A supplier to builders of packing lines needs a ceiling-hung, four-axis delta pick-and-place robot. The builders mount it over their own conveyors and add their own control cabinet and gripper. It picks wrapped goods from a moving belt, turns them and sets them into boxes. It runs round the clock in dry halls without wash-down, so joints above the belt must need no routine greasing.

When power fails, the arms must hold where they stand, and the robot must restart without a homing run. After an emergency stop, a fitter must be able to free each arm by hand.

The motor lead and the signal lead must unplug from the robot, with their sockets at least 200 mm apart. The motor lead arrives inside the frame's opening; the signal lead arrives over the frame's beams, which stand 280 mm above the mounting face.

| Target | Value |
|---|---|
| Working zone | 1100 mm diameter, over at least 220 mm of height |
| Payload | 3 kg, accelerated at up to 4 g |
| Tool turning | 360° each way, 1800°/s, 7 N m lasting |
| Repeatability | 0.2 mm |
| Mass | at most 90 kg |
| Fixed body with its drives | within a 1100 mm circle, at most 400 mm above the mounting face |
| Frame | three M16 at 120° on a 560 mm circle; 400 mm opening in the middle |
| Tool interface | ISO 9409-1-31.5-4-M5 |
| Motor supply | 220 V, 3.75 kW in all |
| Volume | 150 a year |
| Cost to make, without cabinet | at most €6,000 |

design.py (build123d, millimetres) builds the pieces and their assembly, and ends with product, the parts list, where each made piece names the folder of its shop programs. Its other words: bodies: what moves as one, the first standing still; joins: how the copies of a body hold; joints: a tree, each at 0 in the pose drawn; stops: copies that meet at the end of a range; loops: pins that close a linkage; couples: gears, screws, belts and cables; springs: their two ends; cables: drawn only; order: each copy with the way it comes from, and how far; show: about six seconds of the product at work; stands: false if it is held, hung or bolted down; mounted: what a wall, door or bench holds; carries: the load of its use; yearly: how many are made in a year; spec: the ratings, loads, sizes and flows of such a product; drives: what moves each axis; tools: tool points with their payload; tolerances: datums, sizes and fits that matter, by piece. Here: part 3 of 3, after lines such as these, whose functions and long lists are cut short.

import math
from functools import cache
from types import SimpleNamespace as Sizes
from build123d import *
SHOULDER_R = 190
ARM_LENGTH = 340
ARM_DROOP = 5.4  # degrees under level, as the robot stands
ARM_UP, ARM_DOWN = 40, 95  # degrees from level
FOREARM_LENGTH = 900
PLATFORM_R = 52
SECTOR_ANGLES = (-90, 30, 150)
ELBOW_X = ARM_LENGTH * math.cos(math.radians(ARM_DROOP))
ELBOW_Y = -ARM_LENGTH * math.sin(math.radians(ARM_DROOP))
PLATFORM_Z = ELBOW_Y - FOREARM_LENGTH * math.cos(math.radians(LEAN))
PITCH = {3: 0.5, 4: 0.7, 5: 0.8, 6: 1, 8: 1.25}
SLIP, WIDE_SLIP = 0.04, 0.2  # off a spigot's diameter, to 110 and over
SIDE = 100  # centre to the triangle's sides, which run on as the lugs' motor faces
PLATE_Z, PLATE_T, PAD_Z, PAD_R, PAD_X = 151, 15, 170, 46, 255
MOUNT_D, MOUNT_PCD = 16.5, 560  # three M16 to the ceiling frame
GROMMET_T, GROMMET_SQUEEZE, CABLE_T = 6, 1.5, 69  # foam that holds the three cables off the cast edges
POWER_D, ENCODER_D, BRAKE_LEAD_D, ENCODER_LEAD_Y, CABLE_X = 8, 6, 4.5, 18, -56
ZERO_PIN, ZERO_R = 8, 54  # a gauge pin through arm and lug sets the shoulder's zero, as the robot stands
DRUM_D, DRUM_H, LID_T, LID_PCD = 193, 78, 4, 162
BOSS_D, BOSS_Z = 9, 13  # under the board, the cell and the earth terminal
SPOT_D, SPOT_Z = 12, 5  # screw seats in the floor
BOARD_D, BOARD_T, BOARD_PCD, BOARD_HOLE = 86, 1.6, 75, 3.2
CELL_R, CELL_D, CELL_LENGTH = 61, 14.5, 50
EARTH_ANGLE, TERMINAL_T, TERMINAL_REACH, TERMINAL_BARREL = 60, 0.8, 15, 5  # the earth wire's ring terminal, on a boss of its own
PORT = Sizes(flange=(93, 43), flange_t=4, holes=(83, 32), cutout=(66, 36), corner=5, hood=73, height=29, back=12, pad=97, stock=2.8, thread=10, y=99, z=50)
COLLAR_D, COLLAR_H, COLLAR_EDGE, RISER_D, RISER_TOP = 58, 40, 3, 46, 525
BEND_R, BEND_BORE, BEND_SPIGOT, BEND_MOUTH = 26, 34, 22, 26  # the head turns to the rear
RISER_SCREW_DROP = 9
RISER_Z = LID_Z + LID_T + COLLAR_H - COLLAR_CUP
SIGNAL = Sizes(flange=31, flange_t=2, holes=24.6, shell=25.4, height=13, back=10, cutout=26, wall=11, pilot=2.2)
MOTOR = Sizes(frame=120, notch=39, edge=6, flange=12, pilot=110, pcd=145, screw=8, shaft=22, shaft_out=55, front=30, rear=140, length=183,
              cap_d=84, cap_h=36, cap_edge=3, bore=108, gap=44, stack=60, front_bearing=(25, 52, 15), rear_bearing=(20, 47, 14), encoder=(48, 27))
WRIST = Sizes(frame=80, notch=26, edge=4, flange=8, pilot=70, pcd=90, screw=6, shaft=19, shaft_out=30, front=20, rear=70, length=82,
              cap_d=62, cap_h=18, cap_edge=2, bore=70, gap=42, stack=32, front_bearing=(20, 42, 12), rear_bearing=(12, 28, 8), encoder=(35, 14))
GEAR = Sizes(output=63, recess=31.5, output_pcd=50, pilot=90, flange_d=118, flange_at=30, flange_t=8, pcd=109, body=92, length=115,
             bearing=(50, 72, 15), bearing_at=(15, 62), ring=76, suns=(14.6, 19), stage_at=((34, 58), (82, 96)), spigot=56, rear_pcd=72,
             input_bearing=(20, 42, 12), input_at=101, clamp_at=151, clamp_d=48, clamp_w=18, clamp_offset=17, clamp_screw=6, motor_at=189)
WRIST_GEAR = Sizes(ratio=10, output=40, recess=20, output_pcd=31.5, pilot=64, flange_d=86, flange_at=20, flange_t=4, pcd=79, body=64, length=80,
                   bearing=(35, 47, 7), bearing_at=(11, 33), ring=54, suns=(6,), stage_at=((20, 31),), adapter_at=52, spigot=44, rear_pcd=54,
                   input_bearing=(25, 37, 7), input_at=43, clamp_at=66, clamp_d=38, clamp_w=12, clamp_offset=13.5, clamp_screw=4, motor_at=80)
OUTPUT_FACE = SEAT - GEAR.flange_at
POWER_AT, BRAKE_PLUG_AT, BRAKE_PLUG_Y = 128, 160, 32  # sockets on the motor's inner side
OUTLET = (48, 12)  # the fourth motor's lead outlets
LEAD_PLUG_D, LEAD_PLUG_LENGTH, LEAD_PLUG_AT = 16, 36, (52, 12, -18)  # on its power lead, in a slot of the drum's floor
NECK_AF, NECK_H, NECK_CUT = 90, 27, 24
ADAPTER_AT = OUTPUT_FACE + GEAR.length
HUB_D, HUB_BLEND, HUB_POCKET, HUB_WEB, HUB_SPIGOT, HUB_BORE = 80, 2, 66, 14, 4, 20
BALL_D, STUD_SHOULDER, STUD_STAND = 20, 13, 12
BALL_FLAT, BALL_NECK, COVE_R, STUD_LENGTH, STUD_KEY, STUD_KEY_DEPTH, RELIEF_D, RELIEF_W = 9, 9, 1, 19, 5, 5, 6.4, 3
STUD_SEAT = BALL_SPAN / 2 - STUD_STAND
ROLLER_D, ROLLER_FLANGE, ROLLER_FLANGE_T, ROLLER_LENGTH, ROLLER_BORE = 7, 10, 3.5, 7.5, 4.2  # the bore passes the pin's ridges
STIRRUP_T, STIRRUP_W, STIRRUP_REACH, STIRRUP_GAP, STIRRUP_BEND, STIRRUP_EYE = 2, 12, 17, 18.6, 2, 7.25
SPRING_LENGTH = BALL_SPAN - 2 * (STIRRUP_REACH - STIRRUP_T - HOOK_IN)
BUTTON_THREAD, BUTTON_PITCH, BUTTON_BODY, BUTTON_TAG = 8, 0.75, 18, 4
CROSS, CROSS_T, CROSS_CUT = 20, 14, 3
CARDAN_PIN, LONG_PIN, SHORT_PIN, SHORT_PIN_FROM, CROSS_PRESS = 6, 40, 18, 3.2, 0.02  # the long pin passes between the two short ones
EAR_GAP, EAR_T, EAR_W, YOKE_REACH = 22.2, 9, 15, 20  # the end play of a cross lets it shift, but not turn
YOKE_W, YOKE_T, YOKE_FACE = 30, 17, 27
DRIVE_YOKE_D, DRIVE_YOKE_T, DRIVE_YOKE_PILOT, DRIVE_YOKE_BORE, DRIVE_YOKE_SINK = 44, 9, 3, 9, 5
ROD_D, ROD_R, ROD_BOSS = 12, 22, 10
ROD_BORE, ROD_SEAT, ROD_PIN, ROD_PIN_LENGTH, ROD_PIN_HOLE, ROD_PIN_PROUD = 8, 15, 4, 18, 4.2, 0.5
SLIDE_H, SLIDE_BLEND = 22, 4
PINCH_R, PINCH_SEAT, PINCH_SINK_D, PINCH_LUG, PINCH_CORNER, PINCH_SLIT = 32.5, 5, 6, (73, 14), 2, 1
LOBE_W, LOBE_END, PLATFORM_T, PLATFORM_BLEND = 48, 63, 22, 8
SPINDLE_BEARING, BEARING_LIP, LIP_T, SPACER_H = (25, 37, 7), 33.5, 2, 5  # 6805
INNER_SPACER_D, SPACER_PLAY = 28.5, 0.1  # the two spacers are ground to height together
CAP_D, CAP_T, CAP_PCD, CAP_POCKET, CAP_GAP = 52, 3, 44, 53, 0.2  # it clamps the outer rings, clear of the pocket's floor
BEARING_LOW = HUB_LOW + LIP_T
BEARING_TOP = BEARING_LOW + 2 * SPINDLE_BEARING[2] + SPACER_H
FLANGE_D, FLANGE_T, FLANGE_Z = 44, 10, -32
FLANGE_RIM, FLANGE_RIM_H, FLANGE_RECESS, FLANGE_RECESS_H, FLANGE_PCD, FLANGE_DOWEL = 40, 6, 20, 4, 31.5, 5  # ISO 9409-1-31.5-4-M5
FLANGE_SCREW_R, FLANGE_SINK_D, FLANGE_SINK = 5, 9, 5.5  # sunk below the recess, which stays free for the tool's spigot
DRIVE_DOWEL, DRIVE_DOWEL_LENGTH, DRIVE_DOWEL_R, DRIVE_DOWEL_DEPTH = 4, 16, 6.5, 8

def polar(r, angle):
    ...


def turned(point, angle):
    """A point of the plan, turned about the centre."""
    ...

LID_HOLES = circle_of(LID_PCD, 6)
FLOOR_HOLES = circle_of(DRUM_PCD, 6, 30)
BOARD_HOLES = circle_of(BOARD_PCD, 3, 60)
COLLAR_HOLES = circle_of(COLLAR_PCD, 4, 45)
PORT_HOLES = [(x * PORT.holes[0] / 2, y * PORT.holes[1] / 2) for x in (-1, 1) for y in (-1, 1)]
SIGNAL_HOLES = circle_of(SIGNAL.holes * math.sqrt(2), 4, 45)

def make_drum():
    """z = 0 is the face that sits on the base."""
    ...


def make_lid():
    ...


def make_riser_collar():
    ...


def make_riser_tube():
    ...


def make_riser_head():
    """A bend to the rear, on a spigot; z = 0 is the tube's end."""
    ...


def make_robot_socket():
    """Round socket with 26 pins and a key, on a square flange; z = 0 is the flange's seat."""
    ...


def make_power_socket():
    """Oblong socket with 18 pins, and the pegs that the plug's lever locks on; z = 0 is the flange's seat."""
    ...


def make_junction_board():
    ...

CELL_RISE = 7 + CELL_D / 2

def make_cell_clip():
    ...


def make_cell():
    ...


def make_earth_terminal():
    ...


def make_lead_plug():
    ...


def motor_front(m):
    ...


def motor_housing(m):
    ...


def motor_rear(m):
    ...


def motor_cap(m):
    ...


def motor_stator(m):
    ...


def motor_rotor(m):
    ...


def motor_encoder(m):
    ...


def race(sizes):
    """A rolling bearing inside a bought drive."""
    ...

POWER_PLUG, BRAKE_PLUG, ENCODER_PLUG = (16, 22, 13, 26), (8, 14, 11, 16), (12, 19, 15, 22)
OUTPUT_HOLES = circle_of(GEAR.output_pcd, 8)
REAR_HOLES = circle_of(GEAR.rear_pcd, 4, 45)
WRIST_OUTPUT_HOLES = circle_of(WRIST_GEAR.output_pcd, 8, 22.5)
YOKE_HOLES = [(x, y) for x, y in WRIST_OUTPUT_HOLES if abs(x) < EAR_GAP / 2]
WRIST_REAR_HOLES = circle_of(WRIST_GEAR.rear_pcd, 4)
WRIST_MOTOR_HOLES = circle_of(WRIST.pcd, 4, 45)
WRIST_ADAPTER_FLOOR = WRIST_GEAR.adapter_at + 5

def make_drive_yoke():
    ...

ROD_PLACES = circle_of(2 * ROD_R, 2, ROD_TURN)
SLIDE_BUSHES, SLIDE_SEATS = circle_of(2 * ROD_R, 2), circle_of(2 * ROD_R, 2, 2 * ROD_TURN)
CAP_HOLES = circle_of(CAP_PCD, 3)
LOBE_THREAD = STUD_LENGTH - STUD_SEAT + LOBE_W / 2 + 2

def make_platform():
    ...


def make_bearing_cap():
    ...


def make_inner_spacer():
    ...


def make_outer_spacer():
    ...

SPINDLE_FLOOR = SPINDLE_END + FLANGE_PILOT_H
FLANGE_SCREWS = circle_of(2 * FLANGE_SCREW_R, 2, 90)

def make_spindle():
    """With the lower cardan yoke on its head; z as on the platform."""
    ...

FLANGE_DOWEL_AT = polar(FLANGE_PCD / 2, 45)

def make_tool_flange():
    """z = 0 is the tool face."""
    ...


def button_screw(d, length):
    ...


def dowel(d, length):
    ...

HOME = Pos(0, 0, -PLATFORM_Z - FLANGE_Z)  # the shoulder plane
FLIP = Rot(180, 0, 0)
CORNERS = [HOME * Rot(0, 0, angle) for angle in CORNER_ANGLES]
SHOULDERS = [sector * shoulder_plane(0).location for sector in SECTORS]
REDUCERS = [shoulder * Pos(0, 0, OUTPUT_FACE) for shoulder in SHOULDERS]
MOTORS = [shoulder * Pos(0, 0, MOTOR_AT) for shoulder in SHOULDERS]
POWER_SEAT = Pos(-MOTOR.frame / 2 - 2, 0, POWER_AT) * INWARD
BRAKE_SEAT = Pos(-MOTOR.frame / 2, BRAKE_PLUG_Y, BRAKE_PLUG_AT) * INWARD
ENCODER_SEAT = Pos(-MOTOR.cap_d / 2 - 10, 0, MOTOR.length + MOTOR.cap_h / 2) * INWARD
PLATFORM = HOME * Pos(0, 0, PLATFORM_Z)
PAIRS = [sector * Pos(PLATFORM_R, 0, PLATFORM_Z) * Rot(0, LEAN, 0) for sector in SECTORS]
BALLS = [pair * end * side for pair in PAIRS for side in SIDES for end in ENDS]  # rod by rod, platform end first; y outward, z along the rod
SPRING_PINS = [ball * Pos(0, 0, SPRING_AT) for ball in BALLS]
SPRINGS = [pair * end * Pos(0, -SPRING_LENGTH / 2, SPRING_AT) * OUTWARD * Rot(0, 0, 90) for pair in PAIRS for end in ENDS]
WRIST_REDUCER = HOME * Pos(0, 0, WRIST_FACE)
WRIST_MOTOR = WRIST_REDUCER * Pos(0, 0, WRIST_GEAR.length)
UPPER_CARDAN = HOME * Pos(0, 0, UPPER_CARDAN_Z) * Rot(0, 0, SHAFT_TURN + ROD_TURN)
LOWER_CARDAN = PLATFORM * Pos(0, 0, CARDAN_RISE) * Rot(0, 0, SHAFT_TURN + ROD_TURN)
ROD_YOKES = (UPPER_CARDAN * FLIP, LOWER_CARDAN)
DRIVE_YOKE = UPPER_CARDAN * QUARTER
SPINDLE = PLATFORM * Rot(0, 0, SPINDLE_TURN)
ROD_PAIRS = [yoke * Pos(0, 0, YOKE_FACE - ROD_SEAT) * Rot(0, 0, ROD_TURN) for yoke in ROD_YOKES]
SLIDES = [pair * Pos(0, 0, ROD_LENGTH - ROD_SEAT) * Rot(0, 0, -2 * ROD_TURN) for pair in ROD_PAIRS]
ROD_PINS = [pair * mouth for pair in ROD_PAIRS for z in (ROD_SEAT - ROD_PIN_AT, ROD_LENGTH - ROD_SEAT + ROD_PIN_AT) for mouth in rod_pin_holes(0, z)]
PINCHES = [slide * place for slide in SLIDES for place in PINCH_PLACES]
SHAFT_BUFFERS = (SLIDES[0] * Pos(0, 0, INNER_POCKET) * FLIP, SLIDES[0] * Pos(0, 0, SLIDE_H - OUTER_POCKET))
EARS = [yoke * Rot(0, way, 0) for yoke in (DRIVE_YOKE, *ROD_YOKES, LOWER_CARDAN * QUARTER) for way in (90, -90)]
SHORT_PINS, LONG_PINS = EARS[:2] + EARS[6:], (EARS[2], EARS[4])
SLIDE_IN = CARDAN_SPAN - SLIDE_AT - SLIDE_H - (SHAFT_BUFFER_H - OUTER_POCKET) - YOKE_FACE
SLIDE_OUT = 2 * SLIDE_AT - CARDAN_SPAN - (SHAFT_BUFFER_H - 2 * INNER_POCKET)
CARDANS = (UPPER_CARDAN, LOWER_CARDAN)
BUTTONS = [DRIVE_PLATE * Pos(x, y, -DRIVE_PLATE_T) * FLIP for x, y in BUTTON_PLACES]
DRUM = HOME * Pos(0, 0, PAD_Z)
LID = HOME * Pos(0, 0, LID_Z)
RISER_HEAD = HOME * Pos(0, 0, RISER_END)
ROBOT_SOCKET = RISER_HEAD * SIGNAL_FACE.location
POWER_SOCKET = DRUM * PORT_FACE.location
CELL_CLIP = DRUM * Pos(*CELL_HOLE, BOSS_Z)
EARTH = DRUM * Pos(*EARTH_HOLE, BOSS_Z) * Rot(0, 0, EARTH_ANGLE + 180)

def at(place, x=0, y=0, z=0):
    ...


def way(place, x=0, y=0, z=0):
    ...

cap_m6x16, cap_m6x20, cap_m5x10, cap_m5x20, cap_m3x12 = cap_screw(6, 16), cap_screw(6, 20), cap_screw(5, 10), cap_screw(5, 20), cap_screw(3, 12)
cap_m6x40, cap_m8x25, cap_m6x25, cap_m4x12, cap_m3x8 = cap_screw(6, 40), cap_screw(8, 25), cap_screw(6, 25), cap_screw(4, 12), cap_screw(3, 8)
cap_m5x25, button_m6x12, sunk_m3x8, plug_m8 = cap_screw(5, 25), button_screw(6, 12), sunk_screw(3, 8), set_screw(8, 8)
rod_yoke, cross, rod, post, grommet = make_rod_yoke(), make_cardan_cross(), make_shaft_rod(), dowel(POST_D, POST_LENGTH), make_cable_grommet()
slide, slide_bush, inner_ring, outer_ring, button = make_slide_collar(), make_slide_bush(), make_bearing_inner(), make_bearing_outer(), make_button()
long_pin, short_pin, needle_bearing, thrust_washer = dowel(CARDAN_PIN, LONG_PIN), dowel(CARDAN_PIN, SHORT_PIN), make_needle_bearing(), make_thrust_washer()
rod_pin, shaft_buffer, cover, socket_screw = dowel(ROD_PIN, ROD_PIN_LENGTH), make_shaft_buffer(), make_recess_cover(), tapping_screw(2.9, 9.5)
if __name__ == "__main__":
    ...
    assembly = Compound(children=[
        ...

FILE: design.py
        *[WRIST_REDUCER * Pos(x, y, WRIST_ADAPTER_FLOOR) * cap_m4x12 for x, y in WRIST_REAR_HOLES],  # Fourth adapter screw, thread lock
        *[p * button for p in BUTTONS],  # Brake release button
        WRIST_MOTOR * motor_front(WRIST),  # Fourth motor front shield-1
        WRIST_MOTOR * motor_housing(WRIST),  # Fourth motor housing-1
        WRIST_MOTOR * motor_rear(WRIST),  # Fourth motor rear shield-1
        WRIST_MOTOR * motor_cap(WRIST),  # Fourth motor cap-1
        WRIST_MOTOR * motor_stator(WRIST),  # Fourth motor stator-1
        WRIST_MOTOR * motor_rotor(WRIST),  # Fourth motor rotor-1
        WRIST_MOTOR * motor_encoder(WRIST),  # Fourth motor encoder-1
        WRIST_MOTOR * Pos(0, 0, 2) * race(WRIST.front_bearing),  # Fourth motor front bearing-1
        WRIST_MOTOR * Pos(0, 0, WRIST.rear) * race(WRIST.rear_bearing),  # Fourth motor rear bearing-1
        *[WRIST_MOTOR * Pos(x, y, WRIST.flange) * cap_m6x20 for x, y in WRIST_MOTOR_HOLES],  # Fourth motor screw
        DRIVE_YOKE * make_drive_yoke(),  # Drive yoke-1
        *[DRIVE_YOKE * Pos(x, y, YOKE_REACH + DRIVE_YOKE_SINK) * FLIP * cap_m5x10 for x, y in YOKE_HOLES],  # Yoke screw, thread lock
        *[p * rod_yoke for p in ROD_YOKES],  # Rod yoke
        *[p * cross for p in CARDANS],  # Cardan cross
        *[p * Pos(0, 0, EAR_GAP / 2) * needle_bearing for p in EARS],  # Cardan needle bearing
        *[p * Pos(0, 0, CROSS / 2) * thrust_washer for p in EARS],  # Thrust washer
        *[p * Pos(0, 0, SHORT_PIN_FROM) * short_pin for p in SHORT_PINS],  # Short cardan pin
        *[p * Pos(0, 0, -LONG_PIN / 2) * long_pin for p in LONG_PINS],  # Long cardan pin
        *[p * Pos(x, 0) * rod for p in ROD_PAIRS for x in (ROD_R, -ROD_R)],  # Shaft rod
        *[p * Pos(0, 0, ROD_PIN_PROUD - ROD_PIN_LENGTH) * rod_pin for p in ROD_PINS],  # Rod pin
        *[p * slide for p in SLIDES],  # Slide collar
        *[p * Rot(0, 0, a) * Pos(ROD_R, 0, SLIDE_H) * slide_bush for p in SLIDES for a in (0, 180)],  # Slide bush
        *[p * cap_m3x12 for p in PINCHES],  # Pinch screw, thread lock
        *[p * shaft_buffer for p in SHAFT_BUFFERS],  # Shaft buffer
        PLATFORM * Rot(0, 0, SECTOR_ANGLES[0]) * make_platform(),  # Platform-1
        *[PLATFORM * Pos(0, 0, z) * outer_ring for z in (BEARING_LOW, BEARING_TOP - SPINDLE_BEARING[2])],  # Spindle bearing outer ring
        *[PLATFORM * Pos(0, 0, z) * inner_ring for z in (BEARING_LOW, BEARING_TOP - SPINDLE_BEARING[2])],  # Spindle bearing inner ring
        PLATFORM * Pos(0, 0, BEARING_LOW + SPINDLE_BEARING[2]) * make_outer_spacer(),  # Outer spacer-1
        PLATFORM * Pos(0, 0, BEARING_LOW + SPINDLE_BEARING[2]) * make_inner_spacer(),  # Inner spacer-1
        PLATFORM * Rot(0, 0, SECTOR_ANGLES[0]) * Pos(0, 0, BEARING_TOP) * make_bearing_cap(),  # Bearing cap-1
        *[PLATFORM * Rot(0, 0, SECTOR_ANGLES[0]) * Pos(x, y, BEARING_TOP + CAP_T) * sunk_m3x8 for x, y in CAP_HOLES],  # Cap screw, thread lock
        SPINDLE * make_spindle(),  # Spindle-1
        SPINDLE * Pos(0, 0, FLANGE_Z) * make_tool_flange(),  # Tool flange-1
        SPINDLE * Pos(DRIVE_DOWEL_R, 0, SPINDLE_FLOOR + DRIVE_DOWEL_DEPTH) * FLIP * dowel(DRIVE_DOWEL, DRIVE_DOWEL_LENGTH),  # Flange dowel-1
        *[SPINDLE * Pos(x, y, FLANGE_Z + FLANGE_RECESS_H + FLANGE_SINK) * FLIP * cap_m5x20 for x, y in FLANGE_SCREWS],  # Flange screw, thread lock
        DRUM * make_drum(),  # Drum-1
        *[DRUM * Pos(x, y, SPOT_Z) * cap_m6x16 for x, y in FLOOR_HOLES],  # Drum screw
        DRUM * Pos(0, 0, BOSS_Z) * make_junction_board(),  # Junction board-1
        *[DRUM * Pos(x, y, BOSS_Z + BOARD_T) * cap_m3x8 for x, y in BOARD_HOLES],  # Board screw
        CELL_CLIP * make_cell_clip(),  # Cell clip-1
        CELL_CLIP * Pos(0, 0, 3) * cap_m3x8,  # Clip screw-1
        CELL_CLIP * Pos(0, 0, CELL_RISE) * Rot(90, 0, 0) * make_cell(),  # Encoder cell-1
        EARTH * make_earth_terminal(),  # Earth terminal-1
        EARTH * Pos(0, 0, TERMINAL_T) * cap_m4x12,  # Earth screw-1
        LID * make_lid(),  # Lid-1
        *[LID * Pos(x, y, LID_T) * button_m6x12 for x, y in LID_HOLES],  # Lid screw
        LID * Pos(0, 0, LID_T) * make_riser_collar(),  # Riser collar-1
        *[LID * Pos(x, y) * FLIP * cap_m4x12 for x, y in COLLAR_HOLES],  # Collar screw
        HOME * Pos(0, 0, RISER_Z) * make_riser_tube(),  # Riser tube-1
        RISER_HEAD * make_riser_head(),  # Riser head-1
        RISER_HEAD * Pos(0, -RISER_D / 2, -RISER_SCREW_DROP) * Rot(90, 0, 0) * button_screw(4, 6),  # Riser screw-1
        ROBOT_SOCKET * make_robot_socket(),  # Robot socket-1
        *[ROBOT_SOCKET * Pos(x, y, SIGNAL.flange_t) * socket_screw for x, y in SIGNAL_HOLES],  # Robot socket screw
        POWER_SOCKET * make_power_socket(),  # Power socket-1

        *[POWER_SOCKET * Pos(x, y, PORT.flange_t) * cap_m4x12 for x, y in PORT_HOLES],  # Power socket screw
        DRUM * Pos(*LEAD_PLUG_AT) * make_lead_plug(),  # Fourth power plug-1
    ])

# ======== Product


def copies(name, count, first=1):
    return [f"{name}-{first + k}" for k in range(count)]


def share(name, each, k):
    """The copies of one piece that belong to arm, rod or joint k."""
    return copies(name, each, each * k + 1)


def thread(d, start, end, male=False, pitch=None):
    return {"male": male, "d": d, "pitch": pitch or PITCH[d], "from": list(start), "to": list(end)}


def threads_at(places, d, start, end):
    return [thread(d, (x, y, start), (x, y, end)) for x, y in places]


def socket_thread(seat, plug):
    return thread(plug[0], at(seat, z=6), at(seat), male=True, pitch=1)


def clamp_thread(g):
    return [thread(g.clamp_screw, (-0.75, -g.clamp_offset, g.clamp_at), (-g.clamp_d / 3, -g.clamp_offset, g.clamp_at))]


def made(folder, material, finish, **more):
    return {"folder": folder, "material": material, "finish": finish, **more}


def bought(name, material, finish, grams, **more):
    return {"bought": name, "material": material, "finish": finish, "grams": grams, **more}


ORANGE, BLACK, BRIGHT, DARK = "#dc6234 paint", "black paint", "aluminium", "blackened steel"
AL, HARD_AL, STAINLESS = "aluminium 6061-T6", "aluminium 7075-T6", "stainless steel 303"
CAST_AL = "aluminium A356"
STEEL = "alloy steel 42CrMo4"  # quenched and tempered bar
SERVO = "low-inertia AC servo motor, 120 square with the flange of the 130 frame, 220 V 1 kW 3000 rpm 3.2 N m, with 24 V brake 5 N m and 17-bit absolute encoder"
REDUCER = "two-stage planetary reducer 31:1, size 90, flange output on taper roller bearings, 140 N m"
SERVO_4 = "AC servo motor, 80 frame, 220 V 750 W 3000 rpm 2.4 N m, with 17-bit absolute encoder"
REDUCER_4 = "planetary reducer 10:1, size 64, flange output, 40 N m"
BEARING = "BEARING 6805"

pieces = {
    "Base": made("base", CAST_AL, ORANGE),
    "Drum": made("drum", CAST_AL, ORANGE),
    "Lid": made("lid", "aluminium 5052-H32", ORANGE),
    "Riser collar": made("riser_collar", AL, BLACK),
    "Riser tube": made("riser_tube", AL, BLACK),
    "Riser head": made("riser_head", "PA12", "black plastic"),
    "Cable grommet": made("cable_grommet", "foam", "black rubber"),
    "Recess cover": made("recess_cover", "rubber EPDM", "black rubber"),
    "Buffer": made("buffer", "TPU", "yellow plastic"),  # 90 Shore A
    "Junction board": made("junction_board", "FR4", "green plastic"),
    "Motor adapter": made("motor_adapter", AL, BRIGHT),
    "Upper arm": made("upper_arm", CAST_AL, ORANGE),
    "Elbow bar": made("elbow_bar", HARD_AL, BRIGHT, threads=[thread(8, (0, 0, s * STUD_SEAT), (0, 0, s * (STUD_SEAT - STUD_LENGTH - 1))) for s in (1, -1)]),
    # The studs are set with thread lock
    "Ball stud": made("ball_stud", STEEL, DARK, threads=[thread(8, (0, 0, -STUD_STAND - RELIEF_W), (0, 0, -STUD_STAND - STUD_LENGTH), male=True)]),
    "Stud collar": made("stud_collar", HARD_AL, BRIGHT),
    "Socket": made("socket", HARD_AL, BRIGHT),
    "Liner": made("liner", "acetal (POM)", "white plastic"),
    "Roller": made("roller", "acetal (POM)", "white plastic"),
    "Stirrup": made("stirrup", "stainless steel 304", "stainless steel"),
    "Spring": made("spring", "stainless steel 304", "stainless steel"),
    "Drive plate": made("drive_plate", AL, BRIGHT),
    "Drive yoke": made("drive_yoke", HARD_AL, BRIGHT),
    "Rod yoke": made("rod_yoke", HARD_AL, BRIGHT),
    "Cardan cross": made("cardan_cross", STEEL, DARK),
    "Shaft rod": made("shaft_rod", "hardened shaft steel", DARK),
    "Slide collar": made("slide_collar", AL, BRIGHT),
    "Platform": made("platform", HARD_AL, BLACK, threads=[
        thread(8, (*turned((PLATFORM_R, s * LOBE_W / 2), a), 0), (*turned((PLATFORM_R, s * (LOBE_W / 2 - LOBE_THREAD)), a), 0)) for a in (0, 120, 240) for s in (1, -1)]),
    "Bearing cap": made("bearing_cap", HARD_AL, BLACK),
    "Inner spacer": made("inner_spacer", STAINLESS, "stainless steel"),
    "Outer spacer": made("outer_spacer", STAINLESS, "stainless steel"),
    "Spindle": made("spindle", HARD_AL, BRIGHT),
    "Tool flange": made("tool_flange", HARD_AL, BRIGHT),
    "Reducer housing": bought(REDUCER, "steel", BLACK, 2200, threads=threads_at(REAR_HOLES, 6, GEAR.length, GEAR.length - 13)),
    "Reducer output": bought(REDUCER, "steel", "steel", 1200, threads=threads_at(OUTPUT_HOLES[1:], 6, 0, 13)),
    "Reducer first stage": bought(REDUCER, "steel", "steel", 370),
    "Reducer input": bought(REDUCER, "steel", "steel", 330, threads=clamp_thread(GEAR)),
    "Reducer output bearing": bought(REDUCER, "steel", "steel", 190),
    "Reducer input bearing": bought(REDUCER, "steel", "steel", 70),
    "Reducer lip seal": bought(REDUCER, "rubber NBR", "black rubber", 12),
    "Motor front shield": bought(SERVO, "aluminium", BLACK, 800),
    "Motor housing": bought(SERVO, "aluminium", BLACK, 1100, threads=[socket_thread(POWER_SEAT, POWER_PLUG)]),
    "Motor rear shield": bought(SERVO, "aluminium", BLACK, 950, threads=[socket_thread(BRAKE_SEAT, BRAKE_PLUG)]),
    "Motor cap": bought(SERVO, "aluminium", BLACK, 150, threads=[socket_thread(ENCODER_SEAT, ENCODER_PLUG)]),
    "Motor stator": bought(SERVO, "steel", "copper", 3300),
    "Motor rotor": bought(SERVO, "steel", "steel", 950),
    "Motor brake": bought(SERVO, "steel", "zinc steel", 800),
    "Motor encoder": bought(SERVO, "plastic", "dark grey plastic", 80),
    "Motor front bearing": bought(SERVO, "steel", "steel", 130),
    "Motor rear bearing": bought(SERVO, "steel", "steel", 105),
    "Fourth reducer housing": bought(REDUCER_4, "aluminium", BLACK, 490, threads=threads_at(WRIST_REAR_HOLES, 4, WRIST_GEAR.adapter_at, WRIST_GEAR.adapter_at - 9)),
    "Fourth motor adapter": bought("adapter for a motor of the 80 frame, sold with the size 64 gear unit", "aluminium", BLACK, 310,
                                   threads=threads_at(WRIST_MOTOR_HOLES, WRIST.screw, WRIST_GEAR.length, WRIST_GEAR.length - 15)),
    "Fourth reducer output": bought(REDUCER_4, "steel", "steel", 330, threads=threads_at(WRIST_OUTPUT_HOLES, 5, 0, 8)),
    "Fourth reducer input": bought(REDUCER_4, "steel", "steel", 130, threads=clamp_thread(WRIST_GEAR)),
    "Fourth reducer output bearing": bought(REDUCER_4, "steel", "steel", 30),
    "Fourth reducer input bearing": bought(REDUCER_4, "steel", "steel", 22),
    "Fourth reducer lip seal": bought(REDUCER_4, "rubber NBR", "black rubber", 4),
    "Fourth motor front shield": bought(SERVO_4, "aluminium", BLACK, 220),
    "Fourth motor housing": bought(SERVO_4, "aluminium", BLACK, 260),
    "Fourth motor rear shield": bought(SERVO_4, "aluminium", BLACK, 160),
    "Fourth motor cap": bought(SERVO_4, "plastic", "black plastic", 25),
    "Fourth motor stator": bought(SERVO_4, "steel", "copper", 750),
    "Fourth motor rotor": bought(SERVO_4, "steel", "steel", 560),
    "Fourth motor encoder": bought(SERVO_4, "plastic", "dark grey plastic", 30),
    "Fourth motor front bearing": bought(SERVO_4, "steel", "steel", 70),
    "Fourth motor rear bearing": bought(SERVO_4, "steel", "steel", 22),
    **{name: bought(f"keyed right-angle circular plug, {rating}", "plastic", "black plastic", grams, threads=[thread(plug[0], (0, 0, 0), (0, 0, 6), pitch=1)])
       for name, rating, grams, plug in (("Power plug", "4 poles, 500 V 20 A", 30, POWER_PLUG), ("Brake plug", "2 poles, 60 V 3 A", 8, BRAKE_PLUG),
                                         ("Encoder plug", "7 poles, 30 V 2 A", 18, ENCODER_PLUG))},
    "Robot socket": bought("keyed circular socket with square flange, shell size 16, 26 removable crimp contacts, 60 V 7.5 A", "aluminium", BLACK, 25),
    "Power socket": bought("keyed heavy-duty socket in a flanged housing, size 10 B, 18 removable crimp contacts to 4 mm2 and earth terminal, 500 V 16 A",
                           "aluminium", "grey paint", 190),
    "Fourth power plug": bought("keyed inline plug and socket, mated, 4 poles 600 V 20 A", "PA6", "white plastic", 14),
    "Brake release button": bought("momentary push button, M8 x 0.75, 30 V 2 A", "brass", BLACK, 5,
                                   threads=[thread(BUTTON_THREAD, (0, 0, 0), (0, 0, -BUTTON_BODY), male=True, pitch=BUTTON_PITCH)]),
    "Encoder cell": bought("lithium thionyl chloride primary cell ER14505, 3.6 V 2.4 Ah, with lead and keyed plug", "steel", "purple plastic", 19),
    "Earth terminal": bought("crimp ring terminal M4, 2.5 mm2, serrated", "copper", "tin", 1.2),
    "Cell clip": bought("screw-on spring clip for a 14.5 mm cell", "PA6", "white plastic", 2),
    "Arm dowel": bought("hardened diamond locating pin, shank 6 m6 x 14, head 5.96 x 6", "steel", "steel", 4),
    "Stop post": bought("hardened dowel pin ISO 8734 16 m6 x 60", "steel", "steel", 94),
    # The sockets are bonded in a jig that has two balls 900 +-0.1 apart: it sets each forearm's length and turns both cups the same way.
    "Forearm tube": bought("roll-wrapped high-modulus carbon fibre tube 16 x 13, 200 GPa lengthwise, 730 long", "carbon fibre", "black plastic", 80),
    "Cardan needle bearing": bought("drawn-cup needle bearing HK0609, 6 x 10 x 9, greased", "bearing steel 100Cr6", "steel", 2.5),
    "Long cardan pin": bought("hardened dowel pin ISO 8734 6 m6 x 40", "steel", "steel", 8.8),
    "Short cardan pin": bought("hardened dowel pin ISO 8734 6 m6 x 18", "steel", "steel", 3.9),
    # Thrust washers and slide bushes are of a carbon-filled PEEK compound, which bears 150 MPa and runs dry at 1.3 MPa m/s.
    "Thrust washer": bought("PEEK thrust washer 6.2 x 13 x 1", "PEEK", "dark grey plastic", 0.15),
    "Slide bush": bought("slit PEEK clip bearing 12 x 14 x 22, flange 17", "PEEK", "dark grey plastic", 1.4),
    "Shaft buffer": bought("solid polyurethane buffer 20 x 25, 90 Shore A", "TPU", "black plastic", 9.5),
    "Spindle bearing outer ring": {"bought": BEARING},
    "Spindle bearing inner ring": {"bought": BEARING},
    **{name: {"bought": size, "finish": DARK} for name, size in {
        "Clamp screw": "ISO4762 M6x20", "Reducer screw": "ISO4762 M5x25", "Adapter screw": "ISO4762 M6x40", "Access plug, thread lock": "ISO4026 M8x8",
        "Motor screw": "ISO4762 M8x25", "Arm screw, thread lock": "ISO4762 M6x25", "Power socket screw": "ISO4762 M4x12", "Drive plate screw": "ISO4762 M5x25",
        "Fourth clamp screw": "ISO4762 M4x12", "Fourth reducer screw, thread lock": "ISO4762 M4x12", "Fourth motor screw": "ISO4762 M6x20",
        "Yoke screw, thread lock": "ISO4762 M5x10", "Pinch screw, thread lock": "ISO4762 M3x12", "Cap screw, thread lock": "ISO10642 M3x8",
        "Flange screw, thread lock": "ISO4762 M5x20", "Drum screw": "ISO4762 M6x16", "Board screw": "ISO4762 M3x8", "Clip screw": "ISO4762 M3x8",
        "Earth screw": "ISO4762 M4x12", "Collar screw": "ISO4762 M4x12", "Riser screw": "ISO7380 M4x6",
        "Fourth adapter screw, thread lock": "ISO4762 M4x12", "Robot socket screw": "TAPPING 2.9x9.5"}.items()},
    "Lid screw": {"bought": "ISO7380 M6x12", "finish": ORANGE},
    **{name: {"bought": f"ISO2338 {size}"} for name, size in {"Bar pin": "4x28", "Rod pin": "4x18", "Flange dowel": "4x16"}.items()},
    # Three ridges on its middle third, 4.2 across, bite in the socket; they are left off
    "Spring pin": bought("grooved pin ISO 8742 4 x 26, centre grooves, smooth ends", "steel", "steel", 2.6),
}

UP, DOWN, REAR = [0, 0, 1], [0, 0, -1], [0, 1, 0]
SWING = [ARM_DROOP - ARM_DOWN, ARM_DROOP + ARM_UP]
# The controller keeps the platform in its workspace: outside it, the three ranges together would let a forearm meet its upper arm,
# or run the telescope onto its buffers.
MID_SWING = sum(SWING) / 2
STAGE_RATIOS = [round(1 + GEAR.ring / sun, 1) for sun in GEAR.suns]  # 31 in all
CARDAN_SWING = [-45, 45]
REDUCER_PARTS = ("Reducer housing", "Reducer output", "Reducer first stage", "Reducer input", "Reducer input bearing", "Reducer lip seal")
MOTOR_PARTS = ("front shield", "housing", "rear shield", "cap", "stator", "rotor", "encoder", "front bearing", "rear bearing")
YOKES = [(yoke, share("Cardan needle bearing", 2, k)) for k, yoke in enumerate(("Drive yoke-1", "Rod yoke-1", "Rod yoke-2", "Spindle-1"))]
CROSS_PINS = [[*share("Short cardan pin", 2, k), f"Long cardan pin-{k + 1}"] for k in range(2)]
bodies, joins, joints, loops, couples, springs, drives = {"frame": ["Base-1"]}, [], [], [], [], [], []
drive_steps, arm_steps, forearm_groups, forearm_steps = [], [], [], []


def hinge(name, on, moves, place, axis, **more):
    return {"name": name, "type": "hinge", "on": on, "moves": moves, "at": at(place), "axis": way(place, *axis), **more}


def put(what, towards, travel):
    return {"put": [what] if isinstance(what, str) else what, "from": towards, "travel": travel}


for k, shoulder in enumerate(SHOULDERS):
    n = k + 1
    motor_side, arm_side, outward, inward = way(shoulder, z=1), way(shoulder, z=-1), way(shoulder, x=1), way(shoulder, x=-1)
    studs = (f"Ball stud-{4 * k + 2}", f"Ball stud-{4 * k + 4}")
    bodies[f"arm {n}"] = [f"Upper arm-{n}", f"Reducer output-{n}", f"Arm dowel-{n}", f"Elbow bar-{n}", f"Bar pin-{n}", *share("Arm screw, thread lock", 7, k), *studs]
    bodies[f"stage {n}"] = [f"Reducer first stage-{n}"]
    bodies[f"rotor {n}"] = [f"Motor rotor-{n}", f"Reducer input-{n}", f"Clamp screw-{n}"]
    joins += [[f"Reducer input-{n}", f"Motor rotor-{n}", "clamp"], [f"Arm dowel-{n}", f"Upper arm-{n}", "press"],
              [f"Elbow bar-{n}", f"Upper arm-{n}", "glue"], [f"Bar pin-{n}", f"Upper arm-{n}", "press"], [f"Cable grommet-{n}", "Base-1", "press"],
              [f"Recess cover-{n}", "Base-1", "press"],
              *[[other, post, "glue"] for buffer, post in zip(share("Buffer", 2, k), share("Stop post", 2, k)) for other in (buffer, "Base-1")]]
    joints += [hinge(f"shoulder {n}", "frame", f"arm {n}", REDUCERS[k], (0, 0, 1), range=SWING, after={f"shoulder {m + 1}": MID_SWING for m in range(3) if m != k}),
               hinge(f"stage {n}", "frame", f"stage {n}", REDUCERS[k] * Pos(0, 0, GEAR.stage_at[1][0]), (0, 0, 1)),
               hinge(f"motor {n}", "frame", f"rotor {n}", MOTORS[k], (0, 0, 1))]
    couples += [{"follows": f"stage {n}", "drive": f"shoulder {n}", "ratio": STAGE_RATIOS[0], "between": [f"Reducer first stage-{n}", f"Reducer output-{n}"], "unit": True},
                {"follows": f"motor {n}", "drive": f"stage {n}", "ratio": STAGE_RATIOS[1], "between": [f"Reducer input-{n}", f"Reducer first stage-{n}"], "unit": True}]
    drives.append({"joint": f"shoulder {n}", "by": [f"Motor stator-{n}", f"Motor rotor-{n}"], "rated": 93, "peak": 250, "speed": 580, "brake": True})
    drive_steps += [
        {"put": [f"Cable grommet-{n}"], "path": [way(shoulder, x=20), way(shoulder, z=50)]},
        put([f"{part}-{n}" for part in REDUCER_PARTS] + share("Reducer output bearing", 2, k), motor_side, 90),
        put(share("Reducer screw", 8, k), motor_side, 60), put(f"Recess cover-{n}", motor_side, 110), put(f"Clamp screw-{n}", outward, 40),
        put(f"Motor adapter-{n}", motor_side, 60), put(share("Adapter screw", 4, k), motor_side, 90),
        put([f"Motor {part}-{n}" for part in (*MOTOR_PARTS, "brake")], motor_side, 70),
        put(share("Motor screw", 4, k), motor_side, 200), *[put(plug, side, 20) for plug, side in zip(share("Access plug, thread lock", 2, k), (outward, inward))],
        put([f"Power plug-{n}", f"Brake plug-{n}", f"Encoder plug-{n}"], inward, 20)]
    arm_steps += [
        {"group": f"upper arm {n}", "steps": [{"put": [f"Upper arm-{n}"]}, put(f"Arm dowel-{n}", motor_side, 25), put(f"Elbow bar-{n}", motor_side, 60),
                                             put(f"Bar pin-{n}", DOWN, 35), put(studs[0], arm_side, 30), put(studs[1], motor_side, 30)]},
        put(f"@upper arm {n}", arm_side, 20), put(share("Arm screw, thread lock", 7, k), arm_side, 60),
        put(share("Stop post", 2, k), arm_side, 70), put(share("Buffer", 2, k), arm_side, 70)]

for r in range(6):
    k, name, balls = r // 2, f"rod {r // 2 + 1}{'ab'[r % 2]}", (2 * r, 2 * r + 1)
    bodies[name] = [f"Forearm tube-{r + 1}", *share("Socket", 2, r), *share("Liner", 2, r), *share("Spring pin", 2, r), *share("Roller", 4, r)]
    joints.append({"name": f"elbow {name[4:]}", "type": "ball", "on": f"arm {k + 1}", "moves": name, "at": at(BALLS[2 * r + 1]), "axis": way(PAIRS[k], z=1)})
    if r == 0:
        joints.append({"name": "platform", "type": "ball", "on": name, "moves": "platform", "at": at(BALLS[0]), "axis": way(PAIRS[0], z=1)})
    else:
        loops.append({"between": [name, "platform"], "type": "ball", "at": at(BALLS[2 * r]), "axis": way(PAIRS[k], z=1)})
    steps = [{"put": [f"Forearm tube-{r + 1}"]}]
    for b in balls:
        n, ball = b + 1, BALLS[b]
        joins += [[f"Socket-{n}", f"Forearm tube-{r + 1}", "glue"], [f"Liner-{n}", f"Socket-{n}", "press"], [f"Spring pin-{n}", f"Socket-{n}", "press"]]
        forearm_groups.append({"group": f"stirrup {n}", "steps": [{"put": [f"Stirrup-{n}"]}, *[
            {"put": [f"Roller-{2 * b + m}"], "path": [way(ball, x=side * (ROLLER_LENGTH - ROLLER_FLANGE_T + 0.5)), way(ball, z=15)]} for m, side in ((1, -1), (2, 1))]]})
        steps += [put(f"Socket-{n}", way(ball, z=-1), 35), put(f"Liner-{n}", way(ball, y=-1), 15), put(f"@stirrup {n}", way(ball, y=-1), 20), put(f"Spring pin-{n}", way(ball, x=1), 30)]
    forearm_groups.append({"group": name, "steps": steps})
    forearm_steps.append(put(f"@{name}", way(BALLS[2 * r], y=1), 13))

for s, spring_place in enumerate(SPRINGS):
    k, end = divmod(s, 2)
    name, near, far = f"spring unit {k + 1} {('low', 'high')[end]}", 4 * k + end, 4 * k + 2 + end
    bodies[name] = [f"Stirrup-{near + 1}", f"Stirrup-{far + 1}", f"Spring-{s + 1}"]
    joints.append(hinge(name, f"rod {k + 1}a", name, SPRING_PINS[near], (1, 0, 0)))
    loops += [{"between": [name, f"rod {k + 1}b"], "at": at(SPRING_PINS[far], x=side * (STIRRUP_GAP + STIRRUP_T) / 2), "axis": way(SPRING_PINS[far], x=1)} for side in (1, -1)]
    springs.append({"copy": f"Spring-{s + 1}", "from": [name, at(spring_place)], "to": [name, at(spring_place, z=SPRING_LENGTH)]})
    forearm_steps.append(put(f"Spring-{s + 1}", way(PAIRS[k], x=1), 25))

bodies |= {
    "platform": ["Platform-1", *[f"Ball stud-{2 * r + 1}" for r in range(6)], *copies("Stud collar", 6), *copies("Spindle bearing outer ring", 2),
                 "Outer spacer-1", "Bearing cap-1", *copies("Cap screw, thread lock", 3)],
    "fourth rotor": ["Fourth motor rotor-1", "Fourth reducer input-1", "Fourth clamp screw-1"],
    "drive yoke": ["Drive yoke-1", "Fourth reducer output-1", *copies("Yoke screw, thread lock", 4), *share("Cardan needle bearing", 2, 0)],
    **{f"{end} cross": [f"Cardan cross-{k + 1}", *CROSS_PINS[k], *share("Thrust washer", 4, k)] for k, end in enumerate(("upper", "lower"))},
    **{f"{end} shaft": [f"Rod yoke-{k + 1}", *share("Cardan needle bearing", 2, k + 1), *share("Shaft rod", 2, k), f"Slide collar-{k + 1}", *share("Slide bush", 2, k),
                        *share("Rod pin", 4, k), *share("Pinch screw, thread lock", 2, k)] for k, end in enumerate(("upper", "lower"))},
    "spindle": ["Spindle-1", *share("Cardan needle bearing", 2, 3), *copies("Spindle bearing inner ring", 2), "Inner spacer-1", "Tool flange-1",
                "Flange dowel-1", *copies("Flange screw, thread lock", 2)],
}
bodies["upper shaft"] += copies("Shaft buffer", 2)
joints += [
    hinge("tool", "frame", "drive yoke", WRIST_REDUCER, (0, 0, 1), range=[-360, 360]),
    hinge("motor 4", "frame", "fourth rotor", WRIST_MOTOR, (0, 0, 1)),
    hinge("upper cardan a", "drive yoke", "upper cross", UPPER_CARDAN, (0, 1, 0), range=CARDAN_SWING),
    hinge("upper cardan b", "upper cross", "upper shaft", UPPER_CARDAN, (1, 0, 0), range=CARDAN_SWING),
    {"name": "telescope", "type": "slide", "on": "upper shaft", "moves": "lower shaft", "at": at(SLIDES[0]), "axis": DOWN, "range": [-SLIDE_IN, SLIDE_OUT]},
    hinge("lower cardan b", "lower shaft", "lower cross", LOWER_CARDAN, (1, 0, 0), range=CARDAN_SWING),
    hinge("spindle", "platform", "spindle", PLATFORM, (0, 0, 1)),
]
stops = [{"joint": "telescope", "at": SLIDE_OUT, "between": ["Shaft buffer-1", "Slide collar-2"]},
         {"joint": "telescope", "at": -SLIDE_IN, "between": ["Shaft buffer-2", "Rod yoke-2"]}]
loops += [{"between": ["lower cross", "spindle"], "at": at(ear, z=(EAR_GAP + EAR_T) / 2), "axis": way(ear, z=1)} for ear in EARS[6:]]
couples.append({"follows": "motor 4", "drive": "tool", "ratio": WRIST_GEAR.ratio, "between": ["Fourth reducer input-1", "Fourth reducer output-1"], "unit": True})
drives.append({"joint": "tool", "by": ["Fourth motor stator-1", "Fourth motor rotor-1"], "rated": 7, "peak": 16, "speed": 1800})  # by its drive's current limit
joins += [
    ["Fourth reducer input-1", "Fourth motor rotor-1", "clamp"],
    *[[bearing, yoke, "press"] for yoke, bearings in YOKES for bearing in bearings],
    *[[pin, f"Cardan cross-{k + 1}", "press"] for k in range(2) for pin in CROSS_PINS[k]],
    *[[washer, f"Cardan cross-{k + 1}", "glue"] for k in range(2) for washer in share("Thrust washer", 4, k)],
    *[[pin, end, "press"] for k, end in enumerate(("Rod yoke-1", "Slide collar-1", "Rod yoke-2", "Slide collar-2")) for pin in share("Rod pin", 2, k)],
    *[[buffer, "Slide collar-1", "glue"] for buffer in copies("Shaft buffer", 2)],
    *[[rod, f"{end}-{k + 1}", "glue"] for k in range(2) for rod in share("Shaft rod", 2, k) for end in ("Rod yoke", "Slide collar")],
    *[[bush, f"Slide collar-{k + 1}", "snap"] for k in range(2) for bush in share("Slide bush", 2, k)],
    ["Flange dowel-1", "Spindle-1", "press"],
    ["Riser tube-1", "Riser collar-1", "glue"], ["Riser head-1", "Riser tube-1", "glue"],
    ["Encoder cell-1", "Cell clip-1", "snap"],
]


def yoke_group(name, k, *more):
    yoke, bearings = YOKES[k]
    return {"group": name, "steps": [{"put": [yoke]}, *[put(bearing, way(ear, z=1), 12) for bearing, ear in zip(bearings, EARS[2 * k:])], *more]}


def cross_group(name, k):
    return {"group": name, "steps": [{"put": [f"Cardan cross-{k + 1}"]}, *[put(washer, way(ear, z=1), 5) for washer, ear in zip(share("Thrust washer", 4, k), EARS[4 * k:])]]}


def short_pins(k):
    return [put(pin, way(ear, z=1), 22) for pin, ear in zip(share("Short cardan pin", 2, k), SHORT_PINS[2 * k:])]


order = [
    {"put": ["Base-1"]},
    *drive_steps,
    *arm_steps,
    yoke_group("drive yoke", 0), cross_group("upper cross", 0),
    {"group": "fourth drive", "steps": [
        {"put": ["Drive plate-1"]},
        put([f"Fourth reducer {part}-1" for part in ("housing", "output", "input", "input bearing", "lip seal")] + copies("Fourth reducer output bearing", 2), UP, 30),
        put(copies("Fourth reducer screw, thread lock", 8), UP, 65), put("Fourth clamp screw-1", [1, 0, 0], 55), put("Fourth motor adapter-1", UP, 30),
        put(copies("Fourth adapter screw, thread lock", 4), UP, 40), put(copies("Brake release button", 3), DOWN, 30),
        put([f"Fourth motor {part}-1" for part in MOTOR_PARTS], UP, 40), put(copies("Fourth motor screw", 4), UP, 100),
        put("@drive yoke", DOWN, 10), put(copies("Yoke screw, thread lock", 4), DOWN, 45), put("@upper cross", DOWN, 25), *short_pins(0)]},
    put("@fourth drive", DOWN, 240), put(copies("Drive plate screw", 6), DOWN, 50),
    put("Drum-1", UP, 20), put(copies("Drum screw", 6), UP, 95), put("Junction board-1", UP, 75), put(copies("Board screw", 3), UP, 80),
    put("Cell clip-1", UP, 75), put("Clip screw-1", UP, 80), put("Encoder cell-1", UP, 70), put("Earth terminal-1", UP, 70), put("Earth screw-1", UP, 85),
    put("Fourth power plug-1", UP, 105), put("Power socket-1", REAR, 20), put(copies("Power socket screw", 4), REAR, 45),
    {"group": "lid", "steps": [
        {"put": ["Lid-1"]}, put("Riser collar-1", UP, 10), put(copies("Collar screw", 4), DOWN, 20), put("Riser tube-1", UP, 30), put("Riser head-1", UP, 30),
        put("Riser screw-1", [0, -1, 0], 10), put("Robot socket-1", REAR, 20), put(copies("Robot socket screw", 4), REAR, 25)]},
    put("@lid", UP, 25), put(copies("Lid screw", 6), UP, 20),
    yoke_group("upper yoke", 1), yoke_group("lower yoke", 2), yoke_group("spindle", 3, put("Flange dowel-1", DOWN, 15)), cross_group("lower cross", 1),
    *[{"group": f"collar {k + 1}", "steps": [{"put": [f"Slide collar-{k + 1}"]}, put(share("Slide bush", 2, k), way(SLIDES[k], z=1), 30), *more]}
      for k, more in enumerate(([put("Shaft buffer-1", UP, 10), put("Shaft buffer-2", DOWN, 15)], []))],
    {"group": "telescope", "steps": [
        {"put": ["@upper yoke"]}, put(share("Shaft rod", 2, 0), DOWN, 30), put("@collar 2", DOWN, 390), put("@collar 1", DOWN, 30),
        put(share("Shaft rod", 2, 1), DOWN, 390), put("@lower yoke", DOWN, 30), *[put(f"Rod pin-{k + 1}", way(pin, z=1), 22) for k, pin in enumerate(ROD_PINS)],
        *[put(f"Pinch screw, thread lock-{k + 1}", way(screw, z=1), 20) for k, screw in enumerate(PINCHES)]]},
    put("@telescope", DOWN, 25), put("Long cardan pin-1", way(LONG_PINS[0], z=1), 42),
    {"group": "platform", "steps": [
        {"put": ["Platform-1"]}, put(["Spindle bearing outer ring-1", "Spindle bearing inner ring-1"], UP, 35), put(["Outer spacer-1", "Inner spacer-1"], UP, 30),
        put(["Spindle bearing outer ring-2", "Spindle bearing inner ring-2"], UP, 20), put("Bearing cap-1", UP, 15), put(copies("Cap screw, thread lock", 3), UP, 20),
        put("@spindle", UP, 45), put("Tool flange-1", DOWN, 12), put(copies("Flange screw, thread lock", 2), DOWN, 32),
        *[put(part, way(BALLS[2 * r], y=1), travel) for r in range(6) for part, travel in ((f"Stud collar-{r + 1}", 8), (f"Ball stud-{2 * r + 1}", 20))],
        put("@lower cross", UP, 25), *short_pins(1)]},
    put("@platform", DOWN, 25), put("Long cardan pin-2", way(LONG_PINS[1], z=1), 42),
    *forearm_groups,
    *forearm_steps,
]


def lead(d, finish, *corners):
    """A fixed cable through corners that are rounded to a little over three diameters."""
    corners, radius = [Vector(c) for c in corners], 3.1 * d
    stops = [(corners[0], (corners[1] - corners[0]).normalized())]
    for before, corner, after in zip(corners, corners[1:], corners[2:]):
        into, out = (corner - before).normalized(), (after - corner).normalized()
        half = math.radians(into.get_angle(out)) / 2
        middle = corner + (out - into).normalized() * radius * (1 / math.cos(half) - 1)
        stops += [(corner - into * radius * math.tan(half), into), (middle, (into + out).normalized()), (corner + out * radius * math.tan(half), out)]
    stops.append((corners[-1], (corners[-1] - corners[-2]).normalized()))
    apart = [stop for stop, last in zip(stops, [None, *stops]) if last is None or (stop[0] - last[0]).length > 2]
    return {"d": d, "finish": finish, "through": [["frame", [round(v, 2) for v in p], [round(v, 4) for v in heading]] for p, heading in apart]}


def in_drum(*points):
    return [at(DRUM, *point) for point in points]


def out_to_motor(k, x, drop, height, stand):
    """Down the hollow base, out through the recess and along the adapter's inner side."""
    return (at(SHOULDERS[k], x, drop, CABLE_T), at(SHOULDERS[k], x, height, CABLE_T), at(SHOULDERS[k], CABLE_X, height, CABLE_T),
            at(SHOULDERS[k], CABLE_X, height, SIDE + 8), at(SHOULDERS[k], stand, height, ADAPTER_AT + NECK_H - 6))


def plug_end(k, seat, plug):
    return at(MOTORS[k] * seat, 0, -plug[3], plug[2])


# The cabinet, with its four servo drives, 24 V supply and two-channel stop circuit, has a lead for the power socket and one for the robot's socket,
#   which takes the signals
# Motor rails: each shoulder's drive gives 220 V three-phase, 5 A rated and 15 A at peak, on 4 x 1.5 mm2 with earth, from the power socket to its motor's plug:
#   16 of the 18 contacts. The fourth drive is limited to 1.2 A lasting and 2.8 A at peak, which are the tool's 7 and 16 N m, on the same cable and an inline plug.
#   The stop circuit removes the drives' torque and drops the brake line.
# 24 V from the cabinet's 5 A supply: signal trunk, J1 of the junction board, 3 A fuse; it feeds the three release buttons through one lead on J9.
# Brake line, 24 V, 1.5 A from the cabinet's brake contactor, with a return of its own: signal trunk, J1, one diode to each of J6 to J8, brake lead, brake plug.
#   A two-way suppressor across each coil lets its current die against 33 V, so that the brake closes at once.
# 5 V, 0.15 A, its own 0 V and one screened RS-485 pair from each drive: signal trunk, J1, J2 to J5, encoder lead, encoder plug. The trunk takes 24 of the 26 contacts.
# 3.6 V from the cell, through a diode, keeps the four encoders' turn counts. A new cell is plugged into the free one of J10 and J11 before the old one is drawn.
# Earth, 2.5 mm2, from the power socket's housing to the screw in the drum's floor; the lid is bonded by its bare seat. The riser carries nothing over 24 V.
# Only the trunk hangs on the lid, with a loop that lets it be lifted aside. Contacts are crimped on each cable and clipped into the sockets, so one cable can be changed alone.
# The plugs' glands, the foam grommets and the sockets' strain reliefs take the cables' pull.
TRUNK_D, BUTTON_LEAD_D, WIRE_D, EARTH_D = 8, 4, 2.5, 3.5
JACKET = "black rubber"
ENCODER_JACK, BRAKE_JACK, LOBE_JACK = (27, -15.5), (33, 9), 21  # on the board, toward each corner of the base, and between the corners
JACK_Z = BOSS_Z + BOARD_T
BOARD_CORNERS = [corner * Pos(0, 0, PAD_Z) for corner in CORNERS]
PORT_BACK, PORT_ROW, PORT_COLUMNS = PORT.y - PORT.back, PORT.z + 11, (-8, 22, -22)  # where the shoulders' cables leave the power socket
cables = []
for k, corner in enumerate(BOARD_CORNERS):
    power_end, brake_end, encoder_end = (plug_end(k, seat, plug) for seat, plug in ((POWER_SEAT, POWER_PLUG), (BRAKE_SEAT, BRAKE_PLUG), (ENCODER_SEAT, ENCODER_PLUG)))
    power_x, brake_x, encoder_x = -MOTOR.frame / 2 - 2 - POWER_PLUG[2], -MOTOR.frame / 2 - BRAKE_PLUG[2], -MOTOR.cap_d / 2 - 10 - ENCODER_PLUG[2]
    cables += [
        lead(POWER_D, JACKET, at(DRUM, PORT_COLUMNS[k], PORT_BACK, PORT_ROW), at(corner, 65, 0, PORT_ROW), at(corner, 65, 0, -45),
             *out_to_motor(k, -118, 60, 0, power_x), power_end),
        lead(ENCODER_D, JACKET, at(corner, *ENCODER_JACK, JACK_Z), at(corner, *ENCODER_JACK, 44), at(corner, 65, -25, 44), at(corner, 60, -23, -25),
             *out_to_motor(k, -106, 85, ENCODER_LEAD_Y, power_x + 3), at(MOTORS[k], power_x + 3, ENCODER_LEAD_Y, POWER_AT + 8),
             at(MOTORS[k], encoder_x, 0, MOTOR.length - 14), encoder_end),
        lead(BRAKE_LEAD_D, JACKET, at(corner, *BRAKE_JACK, JACK_Z), at(corner, *BRAKE_JACK, 38), at(corner, 54, 29, 38), at(corner, 54, 29, -40),
             *out_to_motor(k, -95, 70, BRAKE_PLUG_Y, brake_x), brake_end)]
TRUNK_LOOP = ((0, 0, 55), (-44, -51, 48), (-69, -8, 60), (-58, 33, 57), (0, 0, 33))
EARTH_LOOP = ((24, PORT_BACK, 39), (24, 62, 39))
BUTTON_RISE = (3, 53)
WRIST_JACK, BUTTON_JACK = polar(LOBE_JACK, -60), polar(LOBE_JACK, 60)
CELL_JACKS = [(-LOBE_JACK, 4.5), (-LOBE_JACK, -4.5)]
TAGS = -BUTTON_BODY - BUTTON_TAG
PLUG_X, PLUG_Y, PLUG_Z = LEAD_PLUG_AT
PLUG_MIDDLE = (PLUG_X, PLUG_Y, PLUG_Z + LEAD_PLUG_LENGTH / 2)
cables += [
    lead(POWER_D, JACKET, *in_drum((8, PORT_BACK, PORT.z + 4), (PLUG_X, PLUG_Y, PORT.z), PLUG_MIDDLE)),
    lead(POWER_D, JACKET, *in_drum(PLUG_MIDDLE, (PLUG_X, PLUG_Y, PLUG_Z - 4)), at(WRIST_MOTOR, *OUTLET, WRIST.rear + 4), at(WRIST_MOTOR, *OUTLET, WRIST.rear)),
    lead(ENCODER_D, JACKET, *in_drum((*WRIST_JACK, JACK_Z), (*WRIST_JACK, 50), (OUTLET[0], -OUTLET[1], 55)), at(WRIST_MOTOR, OUTLET[0], -OUTLET[1], WRIST.rear)),
    lead(EARTH_D, "green rubber", *in_drum(*EARTH_LOOP), at(EARTH, 0, TERMINAL_REACH + 12, 26), at(EARTH, 0, TERMINAL_REACH + 12, TERMINAL_BARREL / 2),
         at(EARTH, 0, TERMINAL_REACH, TERMINAL_BARREL / 2)),
    lead(TRUNK_D, JACKET, at(ROBOT_SOCKET, z=-SIGNAL.back), at(RISER_HEAD, z=BEND_R), *in_drum(*TRUNK_LOOP, (0, 0, JACK_Z))),
    lead(BUTTON_LEAD_D, JACKET, at(BUTTONS[1], z=TAGS), at(BUTTONS[1], z=TAGS - 30), *in_drum((*BUTTON_RISE, -30), (*BUTTON_RISE, 36), (*BUTTON_JACK, 36), (*BUTTON_JACK, JACK_Z))),
    *[lead(WIRE_D, "red rubber", at(button, z=TAGS), at(button, z=TAGS - 10), at(BUTTONS[1], x, 0, TAGS - 10), at(BUTTONS[1], x, 0, TAGS))
      for button, x in zip(BUTTONS[::2], (1.5, -1.5))],
    lead(WIRE_D, "red rubber", at(CELL_CLIP, 0, CELL_LENGTH / 2, CELL_RISE), at(CELL_CLIP, 0, CELL_LENGTH / 2 + 9, CELL_RISE),
         *in_drum((-53, 33, 41), (*CELL_JACKS[0], 24), (*CELL_JACKS[0], JACK_Z))),
]


def reach(x, y, lift, turn):
    """The four axes' values that put the flange so far from where it stands."""
    move = {"tool": turn}
    for k, angle in enumerate(SECTOR_ANGLES):
        out, across = turned((x, y), -angle)
        out, up = out + PLATFORM_R - SHOULDER_R, PLATFORM_Z + lift
        span = math.hypot(out, up)
        bend = math.acos((ARM_LENGTH**2 + span**2 + across**2 - FOREARM_LENGTH**2) / (2 * ARM_LENGTH * span))
        move[f"shoulder {k + 1}"] = round(math.degrees(math.atan2(up, out) + bend) + ARM_DROOP, 1)
    return move


PICK_AND_PLACE = [(-420, -100, 90, 0, 0.6), (-420, -100, 10, 0, 0.3), (-420, -100, 90, 0, 0.3), (0, 0, 100, 90, 0.4), (420, 100, 90, 180, 0.4),
                  (420, 100, 10, 180, 0.3), (420, 100, 90, 180, 0.3), (150, -400, 90, 0, 0.6), (150, -400, 10, 0, 0.3), (150, -400, 90, 0, 0.3),
                  (0, 0, 100, -100, 0.4), (-150, 400, 90, -200, 0.4), (-150, 400, 10, -200, 0.3), (-150, 400, 90, -200, 0.3), (0, 0, 60, 0, 0.5), (0, 0, 0, 0, 0.3)]

ROD_SEAT_FIT = {"size": "H7", "position": 0.03}

tolerances = {
    "Upper arm": {"general": "ISO 2768-mK", "datums": [[HUB_D / 2 - 5, 0, OUTPUT_FACE], [(GEAR.recess - SLIP) / 2, 0, OUTPUT_FACE + HUB_SPIGOT / 2]],
                  "features": [{"at": [ELBOW_X, ELBOW_Y, 0], "size": "H7", "position": 0.1}, {"at": [ZERO_R, 0, 0], "size": "H7", "position": 0.05},
                               {"at": [*OUTPUT_HOLES[0], OUTPUT_FACE - HUB_WEB / 2], "size": "H7", "position": 0.05}]},
    "Rod yoke": {"general": "ISO 2768-mK", "datums": [[0, 0, YOKE_FACE]], "features": [{"at": [x, y, YOKE_FACE - 3], **ROD_SEAT_FIT} for x, y in ROD_PLACES]},
    "Slide collar": {"general": "ISO 2768-mK", "datums": [[PINCH_R, PINCH_SEAT, 0]], "features": [{"at": [x, y, 3], **ROD_SEAT_FIT} for x, y in SLIDE_SEATS + SLIDE_BUSHES]},
    **{name: {"general": "ISO 2768-mK", "datums": [[r, 0, 0]], "features": [{"at": [r, 0, SPACER_H], "place": 0.005}]}
       for name, r in (("Inner spacer", INNER_SPACER_D / 2 - 1), ("Outer spacer", BEARING_LIP / 2 + 1))},
    "Tool flange": {"general": "ISO 2768-mK", "datums": [[FLANGE_RECESS / 2 + 2, 0, 0], [FLANGE_RECESS / 2, 0, FLANGE_RECESS_H / 2]],
                    "features": [{"at": [FLANGE_RIM / 2, 0, FLANGE_RIM_H / 2], "size": "h8"}, {"at": [FLANGE_RECESS / 2, 0, FLANGE_RECESS_H / 2], "size": "H7"},
                                 {"at": [*FLANGE_DOWEL_AT, FLANGE_T / 2], "size": "H7", "position": 0.1}, {"at": [DRIVE_DOWEL_R, 0, FLANGE_T], "size": "H7", "position": 0.02}]},
}

product = {
    "name": "Four-axis delta pick-and-place robot",
    "yearly": 150,
    "pieces": pieces, "bodies": bodies, "joins": joins, "joints": joints, "stops": stops, "loops": loops, "couples": couples, "springs": springs, "drives": drives,
    "tools": [{"on": "Tool flange-1", "at": at(PLATFORM, z=FLANGE_Z), "payload_kg": 3}],
    "order": order,
    "cables": cables,
    "show": [{"move": reach(*target), "seconds": seconds} for *target, seconds in PICK_AND_PLACE],
    "stands": False, "mounted": ["Base-1"],
    "carries": [{"on": ["Tool flange-1"], "newtons": 30}],
    "tolerances": tolerances,
    "spec": {"grams": 80000,
             "loads": [{"on": "Tool flange-1", "newtons": 120, "way": [0, 0, -1], "at": at(PLATFORM, z=FLANGE_Z)}, {"joint": "tool", "newton_metres": 7}],  # 3 kg at 4 g
             "volts": 220, "watts": 3750, "mates": [["Tool flange-1", f"PCD {FLANGE_PCD}"], ["Base-1", f"PCD {MOUNT_PCD}"]]},
}
